A mining company runs its own inspection crew, and pays for its own repairs. It must look inside drainage pipes, service bores and old culverts that no one may enter, and judge cracks, joints and silt before they close a working. It needs a tethered, wheeled inspection crawler with a steerable camera. The camera must show any point of the wall and give the size of a defect. A stranded crawler must be findable from above ground.

The crawler is hung level from the crew's lowering yoke, which has a 10 mm pin on each side and must let go with nobody below. It uses their 8 mm hybrid cable: two 1 mm² supply cores, an earth core, two signal pairs and an aramid braid, 200 m long. Wheels and camera must change at the pit with hex keys, without opening a sealed housing. It will not work where firedamp can occur.

The maker is a special-machinery firm with its own machine shop and assembly, and the usual suppliers of castings, mouldings, sheet metal, gears, rubber, coatings and electronics.

| Need | Target or limit |
|---|---|
| Volume | 150 a year |
| Bore | 225 mm and up |
| Lens on the bore's axis | in 300 to 600 mm bores |
| Chamber opening | 800 mm |
| Mass | 30 kg at most |
| Travel | 10 m/min or faster |
| Haul | 100 N of cable drag up 5 degrees, wet concrete |
| Winch pull on a dead crawler | 1,000 N |
| Supply at the crawler | 110 V DC, 180 W |
| Camera | full look round in 10 s, any number of turns; 100 degrees to each side |
| Added lamps, raised with the camera | 1 kg |
| Environment | wet, IP68, -10 to 45 °C; body holds 1 bar of gas |
| Cost to make | 15,000 euros, without cable and console |

---

**What the bore leaves over**

In a 225 mm bore the tyres' outer corners stand on a curved floor. With 120 mm wheels, 148 mm over the tyres, the bore's axis lies 91 mm above the tyres' lowest line. In a 600 mm bore it lies at 293 mm. The lens starts at 120 mm, so it must rise 173 mm; I give it 210 mm.

Hauling takes 100 N of drag plus 26.5 kg × 9.81 × sin 5° = 23 N, so 123 N. That asks for a grip of 0.47 from the tyres. Weight is therefore useful, up to the 30 kg limit.

**A body that is also the ballast**

The body is milled from brass bar and nickel plated. Its shell weighs a good 9 kg (1.1 million mm³ at 8.5 g/cm³). In aluminium it would weigh a third of that, and the grip needed would rise to 0.60, which wet concrete may not give. A casting would need a pattern and still have every seat machined. At 150 a year and this cost aim, free-cutting bar wins.

The body is 90 mm wide between the wheels and 110 mm amidships. One room opens downward, under a 4 mm lid with twelve M4 screws. One bar inside pushes on the lid with 428 × 69 mm × 0.1 N/mm² = 2,950 N, or 250 N a screw.

**One motor to a side**

A motor at each wheel would steer well, but an 88 mm gearmotor does not fit crosswise in a room 64 mm wide. Two 50 W gearmotors therefore lie lengthwise on the centre line. Each turns one axle through a 15:30 bevel pair, and a chain drives the other axle of that side.

Each motor gives 3.7 N m at 69 rpm, so a side has 7 N m after losses, at 34.5 rpm. Both sides pull 2 × 7 / 0.06 = 233 N against the 123 N needed. If one wheel takes the whole 10 N m peak, the chain carries 10 / 0.0183 = 550 N, about a sixth of its breaking load. A shoe under a jack screw, set from the deck, takes up wear.

Each 15 mm axle runs in two 6902 bearings. The whole weight on one wheel loads the outer bearing with 260 × 25.25 / 10 = 660 N, well below its static rating of over 2 kN. The driven axle's inner bearing is worse off. If a wheel jams and the motor gives its 10 N m peak, the bevel teeth push with 10 / 0.019 = 530 N and load that bearing with 530 × 38 / 10 = 2,000 N. If it is the chain-driven wheel that jams, the chain's pull brings this to about 2,300 N, at or just over the rating. Before release the drive motors' current limit must therefore be lowered; hauling takes only 123 × 0.06 / 2 = 3.7 N m a side.

Steering is by speed difference. At a grip of 0.7 the tyres slide at 130 × 0.7 × 0.06 = 5.5 N m a side, so the motors can make them slide. The wheelbase is 2.7 times the track, though, so the crawler corrects its line rather than turning on the spot.

**Raising the lens from 44 mm of room**

Only 44 mm lie between the deck and the main underside of the camera's base. A telescopic column would need at least five stages for 210 mm. A parallelogram arm is simple, but would carry the lens 82 mm back as it rises and upset the distance record. A scissor with 383 mm links and fixed front pivots lifts it straight up.

Folded, the links stand at only 4 degrees, and the nut must pull 382 / 28 = 13.6 times the load. The raised weight is estimated at 62 N with the added lamps, so 840 N are needed. A 30 W gearmotor with 2.5 N m turns a Tr 10 × 2 screw. With the grease gone, a sixth of its work reaches the nut: 2π × 2.5 / 0.002 / 6 = 1,300 N. The thread's slope of 0.07 is below its greased friction of 0.10, so it holds without a brake.

Freshly greased, the screw can reach 3,900 N at stall, or 1,950 N for each outer link. That loads the 10 × 5 mm crossing bushes with 39 N/mm². The crosshead is hardened 420 steel. Its flat arms pass between rubber lips that keep silt off the screw.

**A head that turns without end**

A fork turns about an axis along the bore, and a camera pod pans in it by 120 degrees each way. A dome with a fixed wide lens has fewer parts, but spreads its pixels over the whole wall. A capsule slip ring in the hollow spindle allows endless turns.

Both axes use the same 0.4 N m gearmotor and the same pinion, which saves cost and spares. Rotation has a 3:1 last stage and gives 1.1 N m after losses. A 2 kg head with its centre 20 mm off the axis needs 0.4 N m, plus seal drag. Pan has 2:1 and gives 0.7 N m for a 0.7 kg pod; 15 mm off its axis that needs 0.1 N m, again plus seal drag. Two lasers 30 mm apart put a scale on the wall.

**Hanging it, and hauling it out**

With the cable straight out, the stiff length to the end of the tether plug is 903 mm, too long for the 800 mm opening. The coupling therefore folds up by 90 degrees, which leaves 699 mm. It also swings 45 degrees to each side.

At that angle 1,000 N pulls 707 N sideways at a lever of 78 mm. The worst of the fork's four M4 screws then takes about 960 N, or 110 MPa. The cable's braid is potted in a long steel core.

Two open J-shaped hooks take the yoke's pins. A latch would need a hand or another cable to let go.

**Wires, gas and water**

At 110 V and 180 W the cable carries 1.6 A and loses about 12 V, which the console makes up. A 240 W converter bolted to the body's roof makes 24 V.

The lift's cable is clipped along an inner link, and a separate jumper feeds the lift motor. The wires of the coupling and of the lift's cable are potted singly where they enter a housing. The axles and the head's shafts have paired lip seals, one facing the gas and one the water; the lift screw's coupling has a single one. The locating coil lies in a plastic lid, because metal over it would screen its field; a metal brow ahead of the lid takes the knocks. The cable feeds the coil, so a dead cable would silence it just when the crawler is stranded. A bought sonde with its own lithium AAA cell therefore lies under an acetal cover on the lift's lid. At -10 °C I count on 900 of the cell's 1,200 mAh, which at 40 mA last 900 / 40 = 22 h. The crew puts in a fresh cell before each day's work; two M3 screws hold the cover. The sonde sends at 512 Hz, so that a receiver can tell it from the coil's 33 kHz.

**Cut, bought and moulded**

Housings, hooks and the coupling are milled, and shafts and hubs turned. Inner links and flat covers are laser cut, and small gears hobbed. Only the tyre needs a mould; it is vulcanised on its stainless hub. Gearmotors, bearings, seals, chain, bevel gears, converter, zoom camera and sonde are bought.

**Putting it together, and taking it apart**

The wire guard and the boards go in first, from below. The axle cartridges follow from the sides, then chains and motors from below. The coupling and body lid follow, then the lift, head, hooks and wheels. A wheel comes off with one M8 screw, and the head with one lock screw reached through the brow. Neither opens a sealed housing.

**Check against the brief**

- 225 mm bore: met; the turning head clears the wall by 27 mm.
- Lens on axis, 300 to 600 mm: met; it reaches 120 to 330 mm, and the axis lies at 135 to 293 mm.
- 800 mm opening: met, 699 mm folded.
- Mass: not shown yet. The estimate is 26.5 kg, or 27.5 kg with the added lamps, against 30 kg; that is close for an estimate, so the pieces' weights have to be summed.
- Travel: met, 34.5 rpm × π × 0.12 m = 13 m/min against 10.
- Haul: motor force met, 233 N against 123 N; grip to be tested.
- 1,000 N pull: to be tested, above all the potting.
- 110 V, 180 W: converter suits; with every drive at its limit the draw would be 2.3 A, or 250 W, so the controller holds the total to 1.6 A, or 176 W, and slows the drive motors first.
- Camera: range met, endless turns and 120 degrees each way; 8 s a turn by the motor's rating, to be tested with the seals' drag.
- Size of a defect: the lasers give a 30 mm scale. Whether the camera frames and focuses both dots on the nearest wall, 49 mm from its face in a 225 mm bore, has to be worked out from its data.
- 1 kg of lamps: lifting met by working, 1,300 N against 840 N at the worst point; feeding them not met. Before release the camera's base must get a sealed 24 V socket; its place, and what it may draw through the lift's cable and within the 180 W, have to be worked out.
- IP68, temperature and 1 bar: to be tested.
- Pit repairs: met, one screw for wheel or head.
- Yoke: 10 mm pins pass the hooks' 12 mm throats; letting go, by sinking the yoke 20 mm and driving the crawler forward, is to be tried out. The level hang is to be tested, as the hooks' seats lie 14 mm ahead of the wheelbase's middle; first the centre of gravity must be worked out with the coupling folded, and the hooks moved if they don't sit over it.
- Finding from above: with a dead cable the coil falls silent, but the sonde goes on, by working for 22 h on a fresh cell at -10 °C. The reach of both through the ground is to be tested.
- Cost: not costed. Stock material, shared motors and a single mould serve it, but the parts list must be priced against the 15,000 euros before release.

Weak spots remain. The model still lacks the lamps' socket. The lift screw runs wet, and must be flushed and greased. At full height its stall force could push the head up with 3,900 × 238 / 300 = 3,100 N, so the controller lowers the current limit as it rises, from 2 A folded to 0.3 A at the top. That leaves 3,100 × 0.3 / 2 = 465 N, the head's own weight included. The lift motor's room has no gas filling and relies on its seals; if it leaks in the IP68 test, it must get a fill valve and a second lip seal. Nothing is explosion protected.

design.py (build123d, millimetres) builds the pieces and their assembly, and ends with product, the parts list, where each made piece names the folder of its shop programs. Its other words: bodies: what moves as one, the first standing still; joins: how the copies of a body hold; joints: a tree, each at 0 in the pose drawn; stops: copies that meet at the end of a range; loops: pins that close a linkage; couples: gears, screws, belts and cables; rolls: how it runs on the floor; order: each copy with the way it comes from, and how far; show: about six seconds of the product at work; along: threaded on before the wire is fixed; bends: pressed aside as the other moves; yearly: how many are made in a year; spec: the ratings, loads, sizes and flows of such a product; drives: what moves each axis; tools: tool points with their payload; harnesses: wires and cables with their ends, holds and runs, cut to length. Part 1 of 5:

FILE: design.py
"""Tethered four-wheel inspection crawler with a scissor lift and a pan-and-rotate camera head."""
import math
from functools import cache

from build123d import *


CUT, KEEP = Mode.SUBTRACT, Mode.INTERSECT
AFT, FORE, RIGHT, LEFT, UP, DOWN = (1, 0, 0), (-1, 0, 0), (0, 1, 0), (0, -1, 0), (0, 0, 1), (0, 0, -1)
SIDES = (-1, 1)  # left, right
PITCH = {2: 0.4, 2.5: 0.45, 3: 0.5, 4: 0.7, 5: 0.8, 6: 1, 8: 1.25, 10: 1.5}  # ISO 261, coarse
CLEAR = {2: 2.4, 2.5: 2.9, 3: 3.4, 4: 4.5, 5: 5.5, 8: 9}  # ISO 273, medium
SINK = 2.24  # ISO 10642 head, in thread diameters
CORD_GROOVE = {1: (1.6, 0.75), 1.5: (2.1, 1.15), 2: (2.7, 1.5)}  # O-ring cord: groove width and depth

# Body: x runs aft from the front axle, z up from the floor
CHAIN_PITCH, CHAIN_ROLLER, CHAIN_PLATE, CHAIN_LINKS, SPROCKET_TEETH = 6.35, 3.3, 6, 124, 18  # ISO 606 04C
SPROCKET_R = CHAIN_PITCH / 2 / math.sin(math.pi / SPROCKET_TEETH)
SPROCKET_TIP, SEAT_R, SEAT_ANGLE, FLANK_R, TOOTH_RELIEF = 40, 1.72, 125, 10, (34, 0.7)  # ISO 606 tooth form
WHEELBASE = 336
TYRE_D, TYRE_Y = 120, (51.5, 74)
AXLE_Z = TYRE_D / 2
BODY_X, BODY_HALF, BODY_Z = (-40, 408), 45, (36, 93)
BELLY_X, BELLY_HALF = (78, 273), 55
ROOM_X, ROOM_HALF, ROOM_R, ROOF, ROOF_THREAD = (-27, 396), 32, 9.5, 86, 4.4
LID_T = 4
LID_SEAL = (ROOM_X[0] - 2.6, ROOM_X[1] + 2.6, ROOM_HALF + 2.6, ROOM_R + 2.6)  # from, to, half width, corner
LID_SCREWS = [(x, s * 39.7) for x in (-33, 35, 126, 217, 308, 400) for s in SIDES]
NOTCH_Z, NOTCH_Y = 82, -40  # seat of the lift's plug
PLUG_X, PLUG_AT, PLUG_SCREW, PLUG_TOP, FERRULE_Z = (68, 112), (100, -47.5), (83, -46), 106, 99.5
VALVE_AT, VALVE_SCREW = (246, -47.5), (264, -48)
WAY_D, WAY_Y, WAY_Z = 50, -22, (46.5, 54.5)  # crescents that join the plug's and the valve's bores to the room
WIRE_GUARD_HALF, WIRE_GUARD_Y, WIRE_TUNNEL = 11, (-39, -21), 5.5  # takes the plug's wires through the left chain's loop
SLEEVE_D, SADDLE_AT, SADDLE_SCREWS, SADDLE_SEAT = 3.6, (208, -13), [(0, s * 5.3) for s in SIDES], 6.5  # the lift's cable
EARTH_AT, LUG_T = (351, 0, 62), 0.8
INSERT_D, INSERT_FLAT, INSERT_L, INSERT_WAY, CONTACT_PCD = 10, 4, 8, 7.8, 4.6  # six-pole contact inserts of the lift and the camera
CLAW_Y, EDGE_BREAK = (57, 64), 0.6
CLAW_BOLTS = [(138, 58), (174, 58)]
CLAW_SCREWS = [(124, 68), (121.5, 59), (156, 59), (194, 59)]

# Wheel drive; z of these pieces runs outward from the centre plane
AXLE_D, AXLE_END_D, LAND_D, AXLE_FLATS, AXLE_Y = 15, 12, 20, 12, (3, 69)
FLATS_FROM, KEY_W, KEY_Y = 63, 4, (10, 30)  # DIN 6885 A 4 x 4 x 20
KEYWAY_W, KEYWAY_TO = KEY_W + 0.04, AXLE_END_D / 2 + 1.8  # DIN 6885, D10
AXLE_BEARINGS, AXLE_SHOULDER, AXLE_SEAL = (34, 44), 51, 52  # 6902
SHAFT_SEAL, GREASE_GAP = (LAND_D, 28, 4), 0.5  # in pairs, back to back: one lip holds the gas in, the other the water out
CARRIER_D, CARRIER_PCD, CARRIER_FACE = 34, 42, 48
GEAR_Y, SPROCKET_Y, CHAIN_Y, TOOTH_W = 6.5, (20, 31), 26, 2.8
BEVEL_M, BEVEL_TEETH, BEVEL_FACE = 1.5, (15, 30), 8
BRACKET_X, BRACKET_TOP, BRACKET_Y = (26.5, 51), 78, 15
BRACKET_T, BRACKET_DOWELS = BRACKET_X[1] - BRACKET_X[0], [(s * 7, s * BRACKET_Y) for s in SIDES]
PINION_BEARING, PINION_BEARINGS, PINION_SEAT = (12, 21, 5), (18.5, 1.6), 23.5  # 6801, from the motor's face
PINION_HUB_D = PINION_BEARING[0] - 0.03  # f7, which leaves room for retaining compound
DRIVE_D, DRIVE_L, DRIVE_PCD = 32, 88, 26
SHOE_X, SHOE_R, SHOE_H, SHOE_W = 33, 12, 10, 11.4
SHOE_DIP = 8  # on a new chain; the jack screw goes on to 24, which takes up 9.9 mm of chain, 1.25% of wear
SHOE_Z = AXLE_Z + SPROCKET_R + CHAIN_PLATE / 2 - SHOE_DIP
JACK_D, JACK_PITCH, JACK_THREAD_FROM, JACK_L, JACK_TIP, JACK_PIN = 8, 1, 9, 38, (6, 7), (3.2, 3.5)  # M8 x 1; the cross pin is placed from the tip
WEAR_STRIP = (280, 8, 2)
HUB_D, HUB_Y, HUB_FLANGE_D, HUB_HOLES, HUB_SEAT = 88, (49, 79), 110, 50, 69.5
WASHER_T = 5.4

# Boards: length, width, screw holes
BOARD_T, SPACER_H = 1.6, 3
MAIN_BOARD, MAIN_X = (152, 40, [(x, s * 15.5) for x in (-71, 0, 71) for s in SIDES]), 128
CONVERTER, CONVERTER_X, CONVERTER_GAP = (36.8, 57.9, 12.7), 375, 2.5  # DOSA quarter brick, with its holes and pins
CONVERTER_SCREWS = [(a * 13.1, b * 23.6) for a in SIDES for b in SIDES]
CONVERTER_PINS = [(k * 7.62, 25.4, 1) for k in (-1, 0, 1)] + [(k * 3.81, -25.4, 1.5 if abs(k) == 2 else 1) for k in (2, 1, 0, -1, -2)]  # x, y, diameter
POWER_BOARD, POWER_NOTCH, PIN_PLAY = (34, 58, CONVERTER_SCREWS), (11, 5), 0.3
RESISTOR, RESISTOR_X, RESISTOR_SCREW, RESISTOR_PINS = (20.7, 15.8, 5), 78, (92.6, 0), [(72, s * 5.45, 1.2) for s in SIDES]  # TO-247, behind the main board
BASE_BOARD, BASE_BOARD_X, BASE_BOARD_Z = (42, 45, [(14, s * 18) for s in SIDES] + [(-6, 18)]), 25, 144
HEAD_BOARD, HEAD_BOARD_U, HEAD_BOARD_Z = (40, 49, [(0, s * 21) for s in SIDES]), 40, 34
LAMP_BOARD = (64, 44, [(s * 18, -6) for s in SIDES])

# Scissor lift, drawn folded
PIVOT_X, PIVOT_Z, PIN_D, BUSH_D = (-30, 352), (101, 129), 8, 10
CROSS = (sum(PIVOT_X) / 2, sum(PIVOT_Z) / 2)
INNER_Y, OUTER_Y, LINK_T = 23, 33, 5
# Pivots and crosshead are sized for the 3900 N that the freshly greased screw (friction 0.10) gives when it stalls at 2 A
CENTRE_D, CENTRE_BUSH_D, CENTRE_COLLAR, CENTRE_END, CAP_T = 10, 12, (16, 3.9), 10.15, 3.5  # the stud at the crossing, from the inner link's face
PIVOT_SEAT, KEEPER_AT, KEEPER_PROUD, KEEPER_L = 12.4, [(s * 13.6, PIVOT_Z[1] - 4.8) for s in SIDES], 3, 20  # a dowel lies in each top pivot pin's groove
LINK_L = math.hypot(PIVOT_X[1] - PIVOT_X[0], PIVOT_Z[1] - PIVOT_Z[0])
LINK_SLOPE = math.degrees(math.asin((PIVOT_Z[1] - PIVOT_Z[0]) / LINK_L))
RISE = 210
STROKE = round(PIVOT_X[1] - PIVOT_X[0] - math.sqrt(LINK_L**2 - (PIVOT_Z[1] - PIVOT_Z[0] + RISE) ** 2), 1)
FOOT_T, FOOT_SCREWS = 3.5, [(x, s * y) for x, y in ((-32.5, 13), (-8, 37)) for s in SIDES]
RAIL_L, RAIL_Y, RAIL_T, RAIL_SCREWS = 104, 28.5, 3, [(x, 36.7) for x in (-44, 0, 44)]
HOUSING_X, HOUSING_HALF, HOUSING_Z = (128, 381), 20.5, (111, 152)
CROSSHEAD, COLLAR_D, COLLAR_Y = (12, 9, 14), 13, (27, 32.35)  # half length, height and width of its body
ARM_ROOT, ARM_EDGE, ARM_LAND = (8, 2, 1.5), 0.5, 4  # its flat arms: half width, half thickness and length of the full root; half the edge and half the land beyond it
ARM_SECTION = [(s * x, s * z) for s in SIDES for x, z in ((ARM_ROOT[0], ARM_EDGE), (ARM_LAND, ARM_ROOT[1]), (-ARM_LAND, ARM_ROOT[1]), (-ARM_ROOT[0], ARM_EDGE))]
NUT_HALF, NUT_WINDOW, PAD_T = (8, 7.7, 7), (8.05, 2.6), 2  # the window's half width and corner
MOTOR_ROOM, LIFT_ROOM_HALF, SCREW_ROOM, SCREW_ROOM_HALF = (139, 246), 15, (PIVOT_X[1] - STROKE - CROSSHEAD[0], 365), 14.5
SCREW_ROOM_R, SLIDEWAY_Z, SCREW_SEAL_X = 3.5, [PIVOT_Z[1] + s * (CROSSHEAD[1] + PAD_T) for s in SIDES], 249
LIFT_SEAL = (MOTOR_ROOM[0] - 2.6, MOTOR_ROOM[1] + 2.6, LIFT_ROOM_HALF + 2.6, 8.1)
LIFT_LID_END, LIFT_LID_Z, LIFT_LID_T = 354, 150, 5
LIFT_LID_SCREWS = [(x, s * y) for x, y in ((132.2, 10.5), (252.7, 10.5), (342, 10.5)) for s in SIDES]
SONDE, SONDE_X, SONDE_SCREWS, SONDE_SEAT = (14, 72), 297.5, [(s * 30, s * 15) for s in SIDES], 4  # diameter and length; it lies on the lid, behind the lid's seal
SONDE_COVER = (78, (19.5, 7), (10.5, 16))  # length; half width and height of its flange and of its back
LIFT_MOTOR_X, LIFT_MOTOR_D, LIFT_MOTOR_L, LIFT_MOTOR_PCD, LIFT_SHELF = 231, 26, 76, 19, 120
LIFT_BRACKET_SCREWS = [(240.5, s * 9.5) for s in SIDES]
SCREW_X, SCREW_THREAD, SCREW_D, SCREW_LEAD = (256.6, 380.8), (261, 364), 10, 2  # ISO 2904 Tr 10 x 2
DOG_X, DOG_SET_X, DOG_W, THRUST_BEARING = (236, 260.3), 241, 4, (8, 22, 11)  # coupling and bearing of the screw
THRUST_X = HOUSING_X[1] - THRUST_BEARING[2]
LIFT_SHAFT_D = 6
SHIELD_X, SHIELD_T, SHIELD_SCREWS = (246, 378), 2, [(x, s * 14) for x in (251, 372) for s in SIDES]  # closes the screw's room from below
SLOT_X, SLOT_HALF = (SCREW_ROOM[0] + SCREW_ROOM_R, SCREW_ROOM[1] - SCREW_ROOM_R), 7  # the crosshead's way through the walls
LIP_T, LIP_SQUEEZE, SEAL_BAR, LIP_ROOM_TOP = 1, 0.15, (5.2, 1.5), 144
LIP_SCREWS = [(sum(SLOT_X) / 2 + k * 22.5, SLOT_HALF + SEAL_BAR[0] / 2) for k in range(-2, 3)]
CLIPS, CLIP_DROP, CLIP_OFF, HOME_MAGNET = [(x, -5) for x in (100, 36, -45)], 5.6, 6, (-133.4, 0)  # on the inner links, from their middle
JUMPER_SOCKET, SOCKET_PITCH, JUMPER_D = (220, 139), 1, 5.5  # IEC 61076-2-104, M8 x 1
DECK = 137  # underside of the camera base and the cable guards
DECK_SCREWS, DECK_DOWELS = ([(x, s * 15) for x in row for s in SIDES] for row in ((90, 106), (98,)))
COVER_Y, COVER_SUNK = (38.5, 42), 0.6
COVER_SCREWS = [(136, 132), (256, 133.5)]
END_X, END_HALF, END_SIDE_SCREW = (359, 390), 32, (375, 132)
END_FORK_HALF = HOUSING_HALF + 0.1  # slips over the housing when both are anodised
END_SCREWS = [(s * y, z) for y, z in ((12, 144), (15.5, 122)) for s in SIDES]  # above and below the screw's thrust
GUARD_Y, GUARD_BOLT, GUARD_SCREW = (26, 36), (73, 153), (116, 142.5)
BLOCK_X, BLOCK_Y, BLOCK_Z, BLOCK_SCREWS = (61, 126), 32.5, 121.5, (83.5, 103.5)
BLOCK_LEDGE = 132

# Camera base
BASE_X, BASE_HALF, BASE_TOP, CROWN, TONGUE_TOP = (-51, 62), 36, 160.5, 171, 147
CROWN_R, BROW_X, BROW_LAND, BROW_DROP, BROW_BLEND = 80, -33, 1, 9, 6  # the brow runs from the lid's seam down to the front face
BASE_LID_X, BASE_LID_SEAT = (BROW_X + 0.2, 61), BASE_TOP + 1.6
BASE_ROOM, BASE_FLOOR = (-24, 48, 24), 141
BASE_SEAL = (BASE_ROOM[0] - 2.3, BASE_ROOM[1] + 2.3, BASE_ROOM[2] + 2.3, 5.8)
BASE_SCREWS = [(x, s * 31) for x in (-27.5, 55) for s in SIDES]
CHIN_X, CHIN_HALF, CHIN_Z = (-43, 10), 22.9, 106
JAW_HALF, JAW_TOP, JAW_LEAD = 20.5, 121.5, 1.5  # the chin's lower part, which drops between the foot's ears
CHIN_GLAND, CHIN_VALVE, JUMPER_GLAND = (-6, 120), (8, 120), (0, 151)
SOCKET_SHOULDER, SOCKET_FACE, SOCKET_NOSE_D, WELL_X = -28.5, -21.7, 16, (-12, 3)  # the camera's socket
COIL, COIL_X, COIL_Z, COIL_ROOM = (50, 8, 6), 18, 160.7, (-20, 46)  # along the pipe, in the plastic lid behind the metal brow
BOW_X, BOW_Y, BOW_TOP = (-10, 14), (-18, 0), BASE_TOP + 3  # room in the lid for the lift cable's bow over its plug
LOCK_X, LOCK_WAY, SOCKET_T, SOCKET_SCREWS = -39, 6, 7, [(s * 15, 131) for s in SIDES]
LOCK_THREAD_TOP = 142.5
NAME_PLATE, NAME_AT = (86, 17, 1), (3, 148.5)

# Camera head: u runs aft from the pan axis, z from the axis of rotation
HEAD_X, HEAD_Z, HEAD_R = -182, 120, 53
CHEEK_Z, COVER_Z, CHEEK_FLOOR, GEAR_Z, GEAR_W = 29, 38, 32, 37.2, 4
TIP_U, CHEEK_U, COVER_U, NOSE_U, FORK_END = -45, -29, (-22, 81), 51.5, 96
CHEEK_ROOM = (-17, 76, 26)
CHEEK_SEAL = (CHEEK_ROOM[0] - 2, CHEEK_ROOM[1] + 2, CHEEK_ROOM[2] + 2, 5.5)
NOSE_SEAL, FLANGE_RING, HEAD_VALVE = (54, 78, 26, 4), 12, (0, 28, 111)
CHEEK_COVER_SCREWS = [(-16 + 30.3 * k, s * 32) for k in range(4) for s in SIDES]
CHEEK_SCREWS = [(u, s * 21) for u in (59, 71) for s in SIDES]
CHEEK_DOWELS, PAN_MAGNET_U, POTTING_L = [(64, s * 33) for s in SIDES], 41, 8
LABEL_U, LABEL_Y, LABEL_W, LABEL_DEEP = (54, 74), -40.4, 4.6, 0.4
TIP_SCREWS, TIP_LAMPS, TIP_LAMP_Z, TIP_WAY = [(-30.5, 33.5), (30.5, 33.5), (-6.5, 45.5)], (1, -14), 38, (-19, 34.3)
GEAR_M, BACKLASH, PINION_TEETH, IDLER_TEETH, PAN_TEETH, ROLL_TEETH = 0.8, 0.04, 18, 54, 36, 54
IDLER_U = GEAR_M * (PAN_TEETH + IDLER_TEETH) / 2
PAN_MOTOR_U, PAN_MOTOR_Z = IDLER_U + GEAR_M * (IDLER_TEETH + PINION_TEETH) / 2, 33
ROLL_MOTOR_R = GEAR_M * (ROLL_TEETH + PINION_TEETH) / 2
HEAD_MOTOR_D, HEAD_MOTOR_L, HEAD_MOTOR_PCD = 16, 40, 11.5
DROP_WAY = (71, -13)  # the upper lamp's wires
BACK_D, BACK_PCD, BACK_T, PLATE_D, PLATE_PCD, PLATE_T = 90, 98, 2.5, 84, 79, 2
PLATE_U = (85, 93, FORK_END + PLATE_T)  # hub's face, plate's two faces
SPINDLE_D, SPINDLE_U, SPINDLE_SEAL, SPINDLE_KEY = 20, (87.5, 160), 120, (6.5, 0, CHIN_X[0] - SOCKET_T / 2 - HEAD_X)
FRONT_BEARING, SPINDLE_BEARING = 88, 111  # 6903, floating, and 6804, on either side of the fixed gear
TRUNNION_D, TRUNNION_FLANGE, TRUNNION_PCD, PAN_SEAT = 12, 27, 20.6, 20.98  # 6801
PAN_SEAL, PAN_BOSS_D, PAN_BOSS_Z, FLANGE_Z = (13, 19, 3), 26.4, 25.7, (23.4, 25.4)  # two lip seals stand in a boss that dips into the pod as a labyrinth
POD_R, POD_HALF, POD_U, FACE_U = 48.5, 28, (-29, 15), -34
POD_SEAL = (-35.5, 35.5, 25.5, 8)
RIBS, RIB_PITCH, RIB_GAP, RIB_R, RIB_U = 12, 4.2, 2.2, 47.2, -2.2
PAN_RANGE, STOP_R = 120, 18
CAP_SCREWS = [(a * 41, b * 24) for a in SIDES for b in SIDES]
FACE_SCREWS = [(a * 17, b * 21) for a in SIDES for b in SIDES]
LAMPS = [(s * 27, z) for s in SIDES for z in (-16.5, 0, 16.5)]
SPOTS = [(0, s * 19.5) for s in SIDES]
LASERS = [(s * 15, 11) for s in SIDES]
ZOOM_SCREWS, ZOOM_BASE, POD_ROOM = [(10.5, s * 12.5) for s in SIDES], -12, (33, 18)
ZOOM_FOOT_U, ZOOM_FOOT_SCREWS, ZOOM_SUNK = (7, 17.5), [(s * 14.5, -20.4) for s in SIDES], 2.3
FACE_SUNK, PORT_SUNK = 2.7, 2.5
LAMP_GAP, HEAT_PAD, HEAT_PADS = 1.5, (8, 8, 1.8), [(a * 27, b * 8.25) for a in SIDES for b in SIDES]

# Cable coupling
TAIL_Z, FOLD_X, SWING_X, KNUCKLE_HALF, EAR_T = 72, 436, 486, 16, 5
HINGE_D, HINGE_SUNK, HINGE_THREAD, HINGE_PITCH, KNUCKLE_WAY = 13, 2, (10, 7.5), 1, 12  # the screws' shoulders are let into the knuckle
TAIL_SCREWS = [(a * 10.5, TAIL_Z + b) for a in SIDES for b in (-11, 13)]
COUPLING_SEAT, DISC_X, DISC_D, CONE_END, TETHER_PLUG_END = 514, (520, 542, 550), 70, 588, 676
SWING_RANGE, EAR_REACH, SWING_STOP_D = 45, 11, 6
SWING_STOP = SWING_X - (EAR_REACH + SWING_STOP_D / 2) / math.cos(math.radians(SWING_RANGE))
LOCK_PIN_X, TETHER_D = 531, 8
CONE_SLEEVE_D = 34
FACET_OFF, FACET_LEAN = 24.5, math.radians(18)  # the guard's flat sides close in toward the floor
COUPLING_END, LOCK_RING_D, NOTCHES, NOTCH, PLUG_LOCK_X, PLUG_FLATS = 578, 29.8, 12, (12.6, 2.3), 582.5, 36  # the plug's lock: a notch's floor and half width; ISO 272 flats
CONTACT_X, CORE_END, TAIL_SLEEVE_D = 554, 616, 4
GUARD_KNEE, GUARD_RUN, GUARD_DROOP = 684, 97, math.radians(12)  # the rubber sleeve droops with the tether


def plane(axis, at):
    """The sketch plane across an axis: x has (y, z), y has (x, z), z has (x, y)."""
    return {"x": Plane.YZ.offset(at), "y": Plane.XZ.offset(-at), "z": Plane.XY.offset(at)}[axis]


def outline(points):
    """A face from corners (a, b) or (a, b, radius)."""
    with BuildSketch() as sketch:
        add(Face(Wire.make_polygon([p[:2] for p in points])))
        for p in points:
            if len(p) > 2 and p[2]:
                fillet(sketch.vertices().sort_by_distance((*p[:2], 0))[0], p[2])
    return sketch.face()


def both(points):
    """A half outline and its mirror image across the first axis."""
    return points + [(p[0], -p[1], *p[2:]) for p in reversed(points)]


def pad(shape, axis, a, b, mode=Mode.ADD):
    """Extrudes a face or a list of corners from a to b along an axis."""
    face = outline(shape) if isinstance(shape, list) else shape
    extrude(plane(axis, min(a, b)) * face, abs(b - a), dir={"x": AFT, "y": RIGHT, "z": UP}[axis], mode=mode)


def oblong(a0, a1, b0, b1, r=0):
    return [(a0, b0, r), (a1, b0, r), (a1, b1, r), (a0, b1, r)]


def slot(a, b, width):
    with BuildSketch() as sketch:
        SlotCenterPoint((Vector(a) + Vector(b)) / 2, b, width)
    return sketch.face()


def flatted(d, to_flat, flats=1, r=0):
    """A circle with a flat toward +x, or one on each side."""
    with BuildSketch() as sketch:
        Circle(d / 2)
        with PolarLocations(to_flat + d / 2, flats):
            Rectangle(d, d, mode=CUT)
        if r:
            fillet(sketch.vertices().filter_by(lambda v: abs(v.Y) > 0.1), r)
    return sketch.face()


def rod(d, start, way, length, mode=Mode.ADD):
    add(Solid.make_cylinder(d / 2, length, Plane(start, z_dir=way)), mode=mode)


def turned(profile, mode=Mode.ADD, axis=Axis.Z):
    """Revolves corners (diameter, place along the axis[, radius])."""
    if axis == Axis.Z:
        revolve(Plane.XZ * outline([(p[0] / 2, *p[1:]) for p in profile]), Axis.Z, mode=mode)
    else:
        revolve(outline([(p[1], p[0] / 2, *p[2:]) for p in profile]), Axis.X, mode=mode)


def drill(points, way, d, depth, bore=None, sink=0):
    """Holes from their mouths along a way, with a counterbore (diameter, depth) or a 90 degree countersink."""
    tools = []
    for point in points:
        mouth = Plane(point, z_dir=way)
        tool = Solid.make_cylinder(d / 2, depth, mouth)
        if bore:
            tool += Solid.make_cylinder(bore[0] / 2, bore[1], mouth)
        if sink:
            tool += Solid.make_cone(sink / 2, d / 2, (sink - d) / 2, mouth)
        tools.append(tool)
    add(tools, mode=CUT)


def countersink(points, way, size, depth):
    drill(points, way, CLEAR[size], depth, sink=SINK * size)


def tap(points, way, size, depth, through=False):
    """Tapped holes; a blind one has its core drilled two pitches further."""
    if through:
        drill(points, way, size, depth)
    else:
        drill(points, way, size - PITCH[size], depth + 2 * PITCH[size], bore=(size, depth))


def circle_of(pcd, count, start=0):
    return [(pcd / 2 * math.cos(a), pcd / 2 * math.sin(a)) for a in (math.radians(start + 360 * k / count) for k in range(count))]


def on_x(x, points):
    return [(x, y, z) for y, z in points]


def on_y(y, points):
    return [(x, y, z) for x, z in points]


def on_z(z, points):
    return [(x, y, z) for x, y in points]


def seal_line(seal, grow=0):
    start, end, half, r = seal
    return outline(oblong(start - grow, end + grow, -half - grow, half + grow, r + grow))


def seal_groove(seal, cord, axis, face, way):
    width, depth = CORD_GROOVE[cord]
    pad(Face(seal_line(seal, width / 2).outer_wire(), [seal_line(seal, -width / 2).outer_wire()]), axis, face, face + way * depth, CUT)


def lug(x, y, wall, corner):
    """A seat for a board's screw, which stands out from a wall along x."""
    return [(x + a, math.copysign(b, y), r) for b, a, r in both([(wall + 1, 7, 0), (wall, 7, 0), (wall, 2.6, corner), (abs(y) - 2.6, 2.6, 2.5)])]


def rim(part, axis, end):
    """The outer edges of the first (0) or last (-1) flat face along an axis."""
    return part.faces().filter_by(axis).sort_by(axis)[end].outer_wire().edges()


def flank(module, teeth, backlash, steps):
    """(radius, half angle) up one flank of a 20 degree involute tooth, from root to tip."""
    pitch, pressure = module * teeth / 2, math.radians(20)
    base, root, tip = pitch * math.cos(pressure), pitch - 1.25 * module, pitch + module
    involute = lambda r: math.tan(a := math.acos(min(base / r, 1))) - a
    half = (math.pi * module / 2 - backlash) / 2 / pitch + involute(pitch)
    return [(r, half - involute(r)) for r in (root + (tip - root) * k / steps for k in range(steps + 1))]


def spur_outline(teeth):
    """Involute teeth, one of them on +x."""
    side, edges = flank(GEAR_M, teeth, BACKLASH, 5), []
    point = lambda r, a: Vector(r * math.cos(a), r * math.sin(a))
    for k in range(teeth):
        middle, step = k * math.tau / teeth, math.tau / teeth
        rising, falling = [point(r, middle - a) for r, a in side], [point(r, middle + a) for r, a in reversed(side)]
        edges += [Edge.make_spline(rising), Edge.make_line(rising[-1], falling[0]), Edge.make_spline(falling), Edge.make_line(falling[-1], point(side[0][0], middle + step - side[0][1]))]
    return Face(Wire(edges))


def insert_seat(mouth, way, flat):
    """A contact insert's pocket: its flat clocks the insert, and its floor sets the depth."""
    extrude(Plane(mouth, x_dir=flat, z_dir=way) * flatted(INSERT_D, INSERT_FLAT, r=2.6), INSERT_L, dir=way, mode=CUT)


def led_in(d, a, b):
    """A bore's profile, with a lead-in at both ends."""
    return [(d + 1, a), (d, a + 0.5), (d, b - 0.5), (d + 1, b)]


def grooved(d, floor, middle, width):
    """The corners of a square groove in a turned profile."""
    return [(d, middle - width / 2), (floor, middle - width / 2), (floor, middle + width / 2), (d, middle + width / 2)]


def keyway(a, b):
    pad(oblong(0, KEYWAY_TO, -KEYWAY_W / 2, KEYWAY_W / 2), "z", a, b, CUT)


# ---- Body and wheels

@cache
def make_body():
    (front, rear), (bottom, top) = BODY_X, BODY_Z
    with BuildPart() as body:
        pad(both([(front, BODY_HALF, 4), (BELLY_X[0] - 12, BODY_HALF, 9.5), (BELLY_X[0], BELLY_HALF, 3), (BELLY_X[1], BELLY_HALF, 1), (BELLY_X[1], BODY_HALF, 7.5), (rear, BODY_HALF, 4)]), "z", bottom, top)
        pad(oblong(*ROOM_X, -ROOM_HALF, ROOM_HALF, ROOM_R), "z", bottom, ROOF, CUT)
        brackets = (sum(BRACKET_X) / 2, WHEELBASE - sum(BRACKET_X) / 2)
        pads = [(x, s * BRACKET_Y) for x in brackets for s in SIDES]
        for x, y in pads:
            pad(slot(*[(x + a, y) for a, _ in BRACKET_DOWELS], 10), "z", BRACKET_TOP, ROOF)
        rod(8, EARTH_AT, UP, ROOF - EARTH_AT[2])
        tap([EARTH_AT], UP, 4, 8)
        seal_groove(LID_SEAL, 2, "z", bottom, 1)
        for s in SIDES:
            pad([(s * (BELLY_HALF - 5), bottom), (s * BELLY_HALF, bottom), (s * BELLY_HALF, bottom + 10.5)], "x", front, rear, CUT)
            pad(oblong(front - 9, front + 9, s * 22, s * 32.5, 3.5), "z", top - 5, top, CUT)  # drains under the lift's foot
            for x in (0, WHEELBASE):
                drill([(x, s * BODY_HALF, AXLE_Z)], (0, -s, 0), CARRIER_D, BODY_HALF - ROOM_HALF, sink=CARRIER_D + 1.4)
                tap([(x + a, s * BODY_HALF, AXLE_Z + b) for a, b in circle_of(CARRIER_PCD, 4, 45)], (0, -s, 0), 3, 6)
            tap(on_y(s * BELLY_HALF, CLAW_BOLTS), (0, -s, 0), 5, 8.5)
            tap(on_y(s * BELLY_HALF, CLAW_SCREWS), (0, -s, 0), 3, 6.5)
        pad(oblong(40, PLUG_X[1] + 0.2, -70, -BODY_HALF), "z", NOTCH_Z, top, CUT)
        pad(oblong(PLUG_X[0] - 0.2, PLUG_X[1] + 0.2, -70, NOTCH_Y + 0.2, 3.5), "z", NOTCH_Z, top, CUT)
        for x in (PLUG_AT[0], VALVE_AT[0]):
            rod(WAY_D, (x, WAY_Y, WAY_Z[0]), UP, WAY_Z[1] - WAY_Z[0], CUT)
        drill([(*PLUG_AT, NOTCH_Z)], DOWN, INSERT_WAY, NOTCH_Z - WAY_Z[0] - 1)
        insert_seat((*PLUG_AT, NOTCH_Z), DOWN, FORE)
        drill([(*VALVE_AT, top)], DOWN, 8 - PITCH[8], top - WAY_Z[0] + 2, bore=(8, 10))
        tap([(*PLUG_SCREW, NOTCH_Z)], DOWN, 4, 8)
        tap(on_z(top, FOOT_SCREWS + [VALVE_SCREW]), DOWN, 4, 8.5)
        tap([(PIVOT_X[1] - STROKE / 2 + x, s * y, top) for x, y in RAIL_SCREWS for s in SIDES], DOWN, 3, 6)
        tap([(SADDLE_AT[0] + x, SADDLE_AT[1] + y, top) for x, y in SADDLE_SCREWS], DOWN, 3, 4.4)
        tap(on_z(bottom, LID_SCREWS), UP, 4, 7.5)
        tap(on_z(BRACKET_TOP, pads), UP, 4, 9)
        drill([(x + a, y, BRACKET_TOP) for x in brackets for a, y in BRACKET_DOWELS], UP, 4.02, 6)
        inside = [(MAIN_X + x, y) for x, y in MAIN_BOARD[2] + [RESISTOR_SCREW]] + [(CONVERTER_X + x, y) for x, y in CONVERTER_SCREWS]
        tap(on_z(ROOF, inside), UP, 3, ROOF_THREAD)
        tap([(SHOE_X, s * CHAIN_Y, ROOF) for s in SIDES], UP, JACK_D, top - ROOF, through=True)
        tap(on_x(rear, TAIL_SCREWS), FORE, 4, 8.2)
        tap([(rear, 0, TAIL_Z)], FORE, 10, rear - ROOM_X[1], through=True)
    return body.part


@cache
def make_body_lid():
    with BuildPart() as lid:
        pad(both([(BODY_X[0], BODY_HALF, 4), (BELLY_X[0] - 10, BODY_HALF, 6), (BELLY_X[0] - 4, 49, 6), (BELLY_X[1] - 4, 49, 4), (BELLY_X[1] + 2, BODY_HALF, 4), (BODY_X[1], BODY_HALF, 4)]), "z", 0, LID_T)
        countersink(on_z(0, LID_SCREWS), UP, 4, LID_T)
    return lid.part


CARRIER_OUT = [(33, 31), (33.97, 31.5), (33.97, 39), (31.7, 39), (31.7, 41), (33.97, 41), (33.97, BODY_HALF), (50, BODY_HALF), (50, CARRIER_FACE), (33, CARRIER_FACE), (33, 60), (32, 60.5)]
CARRIER_IN = [(28.6, 31), (28, 31.3), (28, 32.7), (29.4, 32.7), (29.4, 34), (28, 34), (28, 51.1), (25, 51.1), (25, AXLE_SEAL), (28, AXLE_SEAL), (28, 60), (29, 60.5)]  # 6902 seats H7, DIN 472 groove


@cache
def make_bearing_carrier():
    """It slides over the two bearings, which are pressed on the axle; its shoulder and a circlip hold them endwise."""
    with BuildPart() as carrier:
        turned(CARRIER_OUT + CARRIER_IN[::-1])
        countersink(on_z(CARRIER_FACE, circle_of(CARRIER_PCD, 4, 45)), DOWN, 3, CARRIER_FACE - BODY_HALF)
    return carrier.part


AXLE_OUT = [(11, AXLE_Y[0]), (11.98, AXLE_Y[0] + 0.5), (11.98, GEAR_Y - 1.3), (10, GEAR_Y - 1.3), (10, GEAR_Y), (11.98, GEAR_Y), (11.98, 31.1), (14.2, 31.1), (AXLE_D, 31.5), (AXLE_D, AXLE_SHOULDER),
            (18.8, AXLE_SHOULDER), (LAND_D, 51.6), (LAND_D, 68), (19, AXLE_Y[1])]  # DIN 6799 groove


@cache
def make_axle():
    with BuildPart() as axle:
        turned([(0, AXLE_Y[0]), *AXLE_OUT, (0, AXLE_Y[1])])
        for s in SIDES:
            pad(oblong(s * (AXLE_FLATS / 2 - 0.03), s * 11, -11, 11), "z", FLATS_FROM, AXLE_Y[1], CUT)
        pad(slot((0, KEY_Y[0] + 2), (0, KEY_Y[1] - 2), KEY_W), "x", 3.5, 7, CUT)
        tap([(0, 0, AXLE_Y[1])], DOWN, 8, 17)
    return axle.part


TOOTH_SIDE = [(19, -TOOTH_W / 2), (TOOTH_RELIEF[0], -TOOTH_W / 2), (SPROCKET_TIP, TOOTH_RELIEF[1] - TOOTH_W / 2)]
SPROCKET_OUT = [(19, SPROCKET_Y[0]), *[(d, CHAIN_Y + z) for d, z in both(TOOTH_SIDE)], (19, SPROCKET_Y[1])]


def tooth_gap():
    """The roller's seat and the two flanks, on +x."""
    half, centre = SEAT_ANGLE / 2, Vector(SPROCKET_R, 0)
    out = Vector(-1, 0).rotate(Axis.Z, -half)
    with BuildSketch() as gap:
        with BuildLine():
            CenterArc(centre, SEAT_R, 180 - half, SEAT_ANGLE)
            side = CenterArc(centre + out * (SEAT_R + FLANK_R), FLANK_R, -half, 19)
            mirror(side, Plane.XZ)
            Line(side @ 1, ((side @ 1).X, -(side @ 1).Y))
        make_face()
    return gap.face()


@cache
def make_sprocket():
    gap = tooth_gap()
    with BuildPart() as sprocket:
        turned(SPROCKET_OUT + led_in(AXLE_END_D, *SPROCKET_Y)[::-1])
        for k in range(SPROCKET_TEETH):
            pad(gap.rotate(Axis.Z, 360 * k / SPROCKET_TEETH), "z", *SPROCKET_Y, CUT)
        keyway(*SPROCKET_Y)
    return sprocket.part


@cache
def make_axle_spacer():
    with BuildPart() as spacer:
        turned([(19, GEAR_Y), (19, SPROCKET_Y[0]), *led_in(AXLE_END_D + 0.1, GEAR_Y, SPROCKET_Y[0])[::-1]])
        keyway(GEAR_Y, SPROCKET_Y[0])
    return spacer.part


@cache
def make_motor_bracket():
    """x points up, z along the motor's shaft from its face. One bore takes the pinion's two bearings and the motor's pilot."""
    top, middle = BRACKET_TOP - AXLE_Z, BRACKET_T / 2
    with BuildPart() as bracket:
        pad(both([(-16, 19.5, 1), (top, 19.5)]), "z", 0, BRACKET_T)
        drill([(0, 0, 0)], UP, 18.5, BRACKET_T)
        drill([(0, 0, 0)], UP, PINION_BEARING[1], PINION_SEAT, sink=PINION_BEARING[1] + 0.6)  # 6801 seats H7
        drill(on_z(0, circle_of(DRIVE_PCD, 4, 45)), UP, CLEAR[3], BRACKET_T)
        drill([(-16, s * BRACKET_Y, middle) for s in SIDES], AFT, CLEAR[4], top + 16)
        drill([(-16, -y, middle + a) for a, y in BRACKET_DOWELS], AFT, 3.98, top + 16, bore=(4.4, top + 7))
    return bracket.part


@cache
def make_chain_shoe():
    """Slides between the room's wall and the motor's bracket, and hangs on the jack screw by a cross pin."""
    d, deep = JACK_TIP
    with BuildPart() as shoe:
        rod(2 * SHOE_R, (0, -SHOE_W / 2, SHOE_R), RIGHT, SHOE_W)
        split(bisect_by=Plane.XY.offset(SHOE_H), keep=Keep.BOTTOM)
        drill([(0, 0, SHOE_H)], DOWN, d + 0.1, deep)
        drill([(JACK_PIN[0], -SHOE_W / 2, SHOE_H - deep + JACK_PIN[1])], RIGHT, 1.95, SHOE_W)
    return shoe.part


JACK_SCREW = [(5.4, 0), (JACK_TIP[0], 0.3), *grooved(JACK_TIP[0], 4.2, JACK_PIN[1], 2.4), (JACK_TIP[0], JACK_THREAD_FROM), (6.6, JACK_THREAD_FROM), (JACK_D, JACK_THREAD_FROM + 0.7),
              (JACK_D, JACK_L - 0.7), (6.6, JACK_L)]


@cache
def make_jack_screw():
    """Set from the deck with the lift raised; a sealing nut locks it."""
    with BuildPart() as screw:
        turned(solid_of(JACK_SCREW))
        hex_socket(JACK_L, *SMALL_KEY)
    return screw.part


@cache
def make_wire_guard():
    """Bonded into the plug's crescent. A slack chain comes down on its back."""
    x, (root, mouth), axis = PLUG_AT[0], WIRE_GUARD_Y, sum(WAY_Z) / 2
    front, rear = x - WIRE_GUARD_HALF, x + WIRE_GUARD_HALF
    with BuildPart() as guard:
        rod(WAY_D - 0.1, (x, WAY_Y, WAY_Z[0] + 0.04), UP, WAY_Z[1] - WAY_Z[0] - 0.08)
        pad([(front, -50), (x - 5, -50), (x - 5, root, 3.2), (x + 5, root, 3.2), (x + 5, -50), (rear, -50), (rear, mouth, 1), (front, mouth, 1)], "z", *BODY_Z, KEEP)
        drill([(x, mouth, axis)], LEFT, WIRE_TUNNEL, mouth - root + 1, sink=WIRE_TUNNEL + 1.4)
    return guard.part


HUB_OUT = [(HUB_FLANGE_D - 1, HUB_Y[0]), (HUB_FLANGE_D, HUB_Y[0] + 0.5), (HUB_FLANGE_D, TYRE_Y[0]), (HUB_D, TYRE_Y[0]), (HUB_D, HUB_Y[1] - 2.5), (HUB_D - 5, HUB_Y[1])]
HUB_BACK = [(35.5, HUB_Y[0]), (34.5, HUB_Y[0] + 0.5), (34.5, 61), (21, 61), (LAND_D + 0.05, 61.5), (LAND_D + 0.05, FLATS_FROM)]  # labyrinth and pilot
HUB_FRONT = [(24, HUB_SEAT), (24, 73), (28, 73), (28, HUB_Y[1] - 0.7), (29.4, HUB_Y[1])]


@cache
def make_wheel_hub():
    with BuildPart() as hub:
        turned(HUB_OUT + HUB_FRONT[::-1] + [(0, HUB_SEAT), (0, FLATS_FROM)] + HUB_BACK[::-1])
        pad(flatted(LAND_D + 2, AXLE_FLATS / 2, 2, 2.1), "z", FLATS_FROM, HUB_SEAT, CUT)
        drill(on_z(HUB_Y[1], circle_of(HUB_HOLES, 2)), DOWN, 12, 14, sink=13)
    return hub.part


TYRE_CROWN = 60
TYRE_SECTION = [(HUB_D, TYRE_Y[0]), (HUB_FLANGE_D, TYRE_Y[0]), (TYRE_D, TYRE_Y[0] + 2, 6), (TYRE_D, TYRE_Y[1], 11), (HUB_D, TYRE_Y[1])]


@cache
def make_tyre():
    with BuildPart() as tyre:
        turned(TYRE_SECTION)
    return tyre.part


WASHER_OUT = [(23.6, 0), (23.6, 3), (19.5, WASHER_T)]
WASHER_IN = [(CLEAR[8], 0), (CLEAR[8], WASHER_T - (8 * SINK - CLEAR[8]) / 2), (8 * SINK, WASHER_T)]


@cache
def make_wheel_washer():
    with BuildPart() as washer:
        turned(WASHER_OUT + WASHER_IN[::-1])
    return washer.part


CLAW_EDGE = [(166.5, 104.5, 5), (116, 104.5, 12), (116, 49, 6), (202, 49, 5), (202, 104.5, 1.5), (195, 104.5, 1.5), (194, 66.5, 34), (136.5, 66.5, 15), (136.5, 92, 7), (162.5, 101.5, 5.3), (155, 79.5, 1),
             (157, 78.5, 1), (166.5, 89, 8)]


@cache
def make_claw_left():
    """The lowering yoke's 10 mm pin goes down the mouth, through a 12 mm throat and up into the one seat, 19 mm above its way out."""
    with BuildPart() as claw:
        pad(CLAW_EDGE, "y", -CLAW_Y[0], -CLAW_Y[1])
        chamfer(rim(claw, Axis.Y, 0), EDGE_BREAK)
        countersink(on_y(-CLAW_Y[1], CLAW_BOLTS), RIGHT, 5, 7)
        drill(on_y(-CLAW_Y[1], CLAW_SCREWS), RIGHT, CLEAR[3], 7, bore=(6.5, 4))
    return claw.part


def mirrored(part, about):
    with BuildPart() as image:
        mirror(part, about)
    return image.part


@cache
def make_claw_right():
    return mirrored(make_claw_left(), Plane.XZ)


@cache
def make_claw_plate():
    thick = CLAW_Y[0] - BELLY_HALF
    with BuildPart() as plate:
        pad(CLAW_EDGE, "z", 0, thick)
        drill(on_z(0, CLAW_BOLTS), UP, CLEAR[5], thick)
        drill(on_z(0, CLAW_SCREWS), UP, CLEAR[3], thick)
    return plate.part


@cache
def make_plug_block():
    with BuildPart() as block:
        pad([(PLUG_X[0], NOTCH_Y, 3.5), (PLUG_X[0], -46.7, 3), (BELLY_X[0], -BELLY_HALF, 3), (PLUG_X[1], -BELLY_HALF, 1.5), (PLUG_X[1], NOTCH_Y, 3.2)], "z", NOTCH_Z, PLUG_TOP)
        chamfer(rim(block, Axis.Z, -1), 1)
        pad(oblong(BELLY_X[0] - 3, PLUG_X[1], 98, 100.2), "y", -BELLY_HALF, -BELLY_HALF + 0.6, CUT)  # finger groove
        drill([(*PLUG_SCREW, PLUG_TOP)], DOWN, CLEAR[4], PLUG_TOP - NOTCH_Z, bore=(7.6, 5))
        drill([(*PLUG_AT, NOTCH_Z)], UP, INSERT_WAY, 21.5, bore=(12.8, CORD_GROOVE[1][1]))
        insert_seat((*PLUG_AT, NOTCH_Z), UP, FORE)
        drill([(PLUG_X[1], PLUG_AT[1], FERRULE_Z)], FORE, 6.2, PLUG_X[1] - PLUG_AT[0], bore=(8, 5))
    return block.part


FERRULE_OUT = [(7.5, -4.5), (7.95, -4.2), (7.95, 0), (11.5, 0), (11.5, 30), (9, 34)]


@cache
def make_cable_ferrule():
    with BuildPart() as ferrule:
        turned([(SLEEVE_D, -4.5), *FERRULE_OUT, (SLEEVE_D, 34)])
    return ferrule.part


@cache
def make_cable_saddle():
    """Holds the lift's cable; the folded platform rests on its top."""
    high = HOUSING_Z[0] - BODY_Z[1]
    with BuildPart() as saddle:
        pad(oblong(-9.5, 9.5, 0, high), "x", -4.3, 4.3)
        pad(slot((0, 0), (0, SLEEVE_D / 2), SLEEVE_D), "x", -4.3, 4.3, CUT)
        drill(on_z(high, SADDLE_SCREWS), DOWN, CLEAR[3], high, bore=(6, high - SADDLE_SEAT))
    return saddle.part


@cache
def make_valve_cap():
    with BuildPart() as cap:
        pad([(228, -41.5, 2), (228, -BELLY_HALF, 11), (BELLY_X[1], -BELLY_HALF, 2), (BELLY_X[1], -41.5, 2)], "z", 0, 6)
        chamfer(rim(cap, Axis.Z, -1), 1)
        drill([(*VALVE_AT, 0)], UP, 10.4, 4.4)
        countersink([(*VALVE_SCREW, 6)], DOWN, 4, 6)
    return cap.part


# ---- Lift

@cache
def make_lift_foot():
    front, deck = BODY_X[0], BODY_Z[1]
    with BuildPart() as foot:
        pad(both([(front, OUTER_Y - 0.2), (-14, OUTER_Y - 0.2, 3.5), (-14, 42.5, 4), (-2, 42.5, 4)]), "z", deck, deck + FOOT_T)
        for s in SIDES:
            pad([(front, deck), (front, 110, 8), (-32, 120, 5), (-19, 120, 5), (-19, deck)], "y", s * INNER_Y, s * (OUTER_Y - 0.2))
            pad([(front - 1, 103), (-36.5, 103, 3.2), (-36.5, 113, 6.5), (-18, 113), (-18, 121), (front - 1, 121)], "y", s * (OUTER_Y - 1.7), s * OUTER_Y, CUT)  # leaves a boss round the pivot
        drill([(PIVOT_X[0], -OUTER_Y, PIVOT_Z[0] )], RIGHT, BUSH_D, OUTER_Y - INNER_Y)
        drill([(PIVOT_X[0], OUTER_Y, PIVOT_Z[0])], LEFT, BUSH_D, OUTER_Y - INNER_Y)
        pad(both([(front, INNER_Y), (-19, INNER_Y, 3.2)]), "z", deck + FOOT_T - 0.7, deck + FOOT_T, CUT)
        pad(both([(front - 2, 19.5), (front, INNER_Y - 0.1)]), "z", 77, deck + FOOT_T - 0.7)  # apron
        pad(oblong(front - 2, front, -16.5, 16.5), "z", deck, 103)
        countersink(on_z(deck + FOOT_T - 0.7, FOOT_SCREWS[:2]) + on_z(deck + FOOT_T, FOOT_SCREWS[2:]), DOWN, 4, FOOT_T)
    return foot.part


@cache
def make_slide_rail():
    with BuildPart() as rail:
        pad([(RAIL_Y, 0), (41, 0), (41, RAIL_T), (RAIL_Y + 4, RAIL_T), (RAIL_Y + 4, 16), (RAIL_Y, 16)], "x", -RAIL_L / 2, RAIL_L / 2)
        high = PIVOT_Z[0] - BODY_Z[1]
        pad(slot((-STROKE / 2 - 0.5, high), (STROKE / 2 + 0.5, high), PIN_D + 0.1), "y", RAIL_Y, RAIL_Y + 4, CUT)
        countersink(on_z(RAIL_T, RAIL_SCREWS), DOWN, 3, RAIL_T)
    return rail.part


@cache
def make_outer_link():
    """Drawn as it lies folded."""
    with BuildPart() as link:
        pad([(-44, 93.6, 7.3), (-20, 126, 10), (52, 120, 60), (125, 120.7, 30), (161, 126, 30), (264, 127, 60), (359.4, 137, 7), (359.4, 123.5, 7), (347, 118, 6), (342, 101, 3),
             (190, 96.8, 6), (179, 103, 6), (89, 107.5, 60), (-17, 99, 6), (-24, 93.6, 4)], "z", 0, LINK_T)
        chamfer(rim(link, Axis.Z, 0) + rim(link, Axis.Z, -1), EDGE_BREAK)
        drill([(PIVOT_X[0], PIVOT_Z[0], 0)], UP, PIN_D - 0.02, LINK_T)
        drill([(*CROSS, 0)], UP, CENTRE_BUSH_D, LINK_T)
        drill([(PIVOT_X[1], PIVOT_Z[1], 0)], UP, BUSH_D, LINK_T)
        drill(on_z(0, [(137, 115.5), (274, 114.5)]), UP, 4, LINK_T)
    return link.part


@cache
def make_inner_link():
    with BuildPart() as link:
        pad(both([(-LINK_L / 2 - 7.3, 7.2, 6.5), (0, 10, 200), (LINK_L / 2 + 7.3, 7.2, 6.5)]), "z", 0, LINK_T)
        drill([(-LINK_L / 2, 0, 0)], UP, BUSH_D, LINK_T)
        drill([(LINK_L / 2, 0, 0)], UP, PIN_D - 0.02, LINK_T)
        drill([(0, 0, 0)], UP, PIN_D, LINK_T)
        tap(on_z(0, [*CLIPS, HOME_MAGNET]), UP, 3, LINK_T, through=True)
    return link.part


def stud(head, shank, thread, pitch=None):
    """A shoulder screw's profile, from its tip; the shoulder is z = 0. Head, shank and thread are (diameter, length)."""
    d, pitch = thread[0], pitch or PITCH[thread[0]]
    neck = round(d - 1.4 * pitch, 1)
    return [(neck, -thread[1]), (d, -thread[1] + 0.7 * pitch), (d, -1.5), (neck, -1.5), (neck, 0), (shank[0] - 0.6, 0), (shank[0], 0.3), (shank[0], shank[1]), (head[0], shank[1]),
            (head[0], shank[1] + head[1] - 0.5), (head[0] - 1, shank[1] + head[1])]


CENTRE_PIN = [(PIN_D - 0.6, -LINK_T), (PIN_D - 0.02, 0.3 - LINK_T), (PIN_D - 0.02, 0), (CENTRE_COLLAR[0], 0), CENTRE_COLLAR, (CENTRE_D - 0.02, CENTRE_COLLAR[1]), (CENTRE_D - 0.02, CENTRE_END - 0.3),
              (CENTRE_D - 0.6, CENTRE_END)]
CAP_OUT, CAP_IN = [(20, 0), (20, CAP_T - 0.5), (19, CAP_T)], [(CLEAR[5], 0), (CLEAR[5], CAP_T - (5 * SINK - CLEAR[5]) / 2), (5 * SINK, CAP_T)]
PIVOT_PIN = [(PIN_D - 0.6, -PIVOT_SEAT), (PIN_D - 0.02, 0.3 - PIVOT_SEAT), *grooved(PIN_D - 0.02, 6.4, KEEPER_AT[1][0] - CHIN_HALF, 3.2), (PIN_D - 0.02, 5.45), (13, 5.45), (13, 7.95), (12, 8.45)]
IDLER_PIN = stud((9, 2.5), (4.96, 4.3), (3, 5))
SMALL_KEY, IDLER_KEY, HINGE_KEY = (4, 3), (3, 2), (6, 4)  # ISO 2936 key, depth of its socket
KEY_PLAY = 0.06


def solid_of(profile):
    return [(0, profile[0][1]), *profile, (0, profile[-1][1])]

def hexagon(across):
    return circle_of(across / math.cos(math.pi / 6), 6)


def hex_socket(top, key, depth):
    """Broached, in a pilot hole that leaves room for the chips."""
    drill([(0, 0, top)], DOWN, key, depth + 1)
    pad(hexagon(key + KEY_PLAY), "z", top - depth, top, CUT)


@cache
def make_centre_pin():
    """Its collar is welded all round to the inner link, so the outer link's bush carries no tilt."""
    with BuildPart() as pin:
        turned(solid_of(CENTRE_PIN))
        tap([(0, 0, CENTRE_END)], DOWN, 5, 9.8)
    return pin.part


@cache
def make_centre_cap():
    with BuildPart() as cap:
        turned(CAP_OUT + CAP_IN[::-1])
        drill(on_z(CAP_T, circle_of(15, 2, 75)), DOWN, 2.5, 2)
    return cap.part


@cache
def make_pivot_pin():
    with BuildPart() as pin:
        turned(solid_of(PIVOT_PIN))
    return pin.part


def sleeve(bore, d, length):
    with BuildPart() as ring:
        turned(oblong(bore, d, 0, length))
    return ring.part


PAN_SPACER = (12.1, 14.8, 4.15)
BEARING_SPACER, PINION_SPACER = (15.1, 18.8, 3), (18.5, 20.9, PINION_BEARINGS[0] - PINION_BEARINGS[1] - PINION_BEARING[2])


@cache
def make_pan_spacer():
    return sleeve(*PAN_SPACER)


@cache
def make_bearing_spacer():
    return sleeve(*BEARING_SPACER)


@cache
def make_pinion_spacer():
    return sleeve(*PINION_SPACER)


SLIDE_SHAFT = both([(7.2, -32.4), (PIN_D, -32), (PIN_D, -INNER_Y), (11, -INNER_Y)])


@cache
def make_slide_shaft():
    with BuildPart() as shaft:
        turned(solid_of(SLIDE_SHAFT))
    return shaft.part


@cache
def make_lift_housing():
    (front, rear), (bottom, top), axis, half = HOUSING_X, HOUSING_Z, PIVOT_Z[1], LIFT_ROOM_HALF
    with BuildPart() as housing:
        pad([(80, 127), (front, 127), (front, bottom), (rear, bottom), (rear, top), (LIFT_LID_END + 0.3, top), (LIFT_LID_END + 0.3, LIFT_LID_Z), (front, LIFT_LID_Z), (front, DECK), (80, DECK)], "y", -HOUSING_HALF, HOUSING_HALF)
        pad(oblong(*MOTOR_ROOM, -half, half, 5.5), "z", LIFT_SHELF, top, CUT)
        pad(oblong(MOTOR_ROOM[0], LIFT_MOTOR_X + 2, -half, half, 5.5), "z", bottom + 3.5, top, CUT)
        pad(oblong(*SCREW_ROOM, -SCREW_ROOM_HALF, SCREW_ROOM_HALF, SCREW_ROOM_R), "z", bottom, SLIDEWAY_Z[1], CUT)
        pad(oblong(*SLOT_X, -HOUSING_HALF, HOUSING_HALF), "z", bottom, axis + SLOT_HALF, CUT)
        seal_groove(LIFT_SEAL, 2, "z", LIFT_LID_Z, -1)
        drill([(rear, 0, axis)], FORE, 19.5, rear - SCREW_ROOM[1], bore=THRUST_BEARING[1:])  # 30/8 seat H7, closed by the end block
        drill([(SCREW_ROOM[0], 0, axis)], FORE, 11, SCREW_ROOM[0] - MOTOR_ROOM[1], bore=(19, SCREW_ROOM[0] - SCREW_SEAL_X + 0.8))  # seal 10 x 19 x 7
        tap(on_z(LIFT_LID_Z, LIFT_LID_SCREWS), DOWN, 3, 6)
        tap(on_z(bottom, SHIELD_SCREWS), UP, 3, 7)
        tap(on_z(LIFT_SHELF, LIFT_BRACKET_SCREWS), DOWN, 3, 6)
        tap(on_z(DECK, DECK_SCREWS), DOWN, 4, 10, through=True)
        drill(on_z(DECK, DECK_DOWELS), DOWN, 3.98, 10)
        tap(on_x(rear, END_SCREWS), FORE, 4, 9)
        for s in SIDES:
            tap(on_y(s * HOUSING_HALF, COVER_SCREWS + [END_SIDE_SCREW]), (0, -s, 0), 4, 5.2)
            tap([(x, s * HOUSING_HALF, axis + z) for x, z in LIP_SCREWS], (0, -s, 0), 2.5, HOUSING_HALF - SCREW_ROOM_HALF, through=True)
        tap(on_y(-HOUSING_HALF, [JUMPER_SOCKET]), RIGHT, 8, HOUSING_HALF - half, through=True)
    return housing.part


@cache
def make_lift_lid():
    with BuildPart() as lid:
        pad(oblong(HOUSING_X[0], LIFT_LID_END, -HOUSING_HALF, HOUSING_HALF, 2), "z", 0, LIFT_LID_T)
        countersink(on_z(LIFT_LID_T, LIFT_LID_SCREWS), DOWN, 3, LIFT_LID_T)
        tap([(SONDE_X + x, y, LIFT_LID_T) for x, y in SONDE_SCREWS], DOWN, 3, LIFT_LID_T, through=True)
    return lid.part
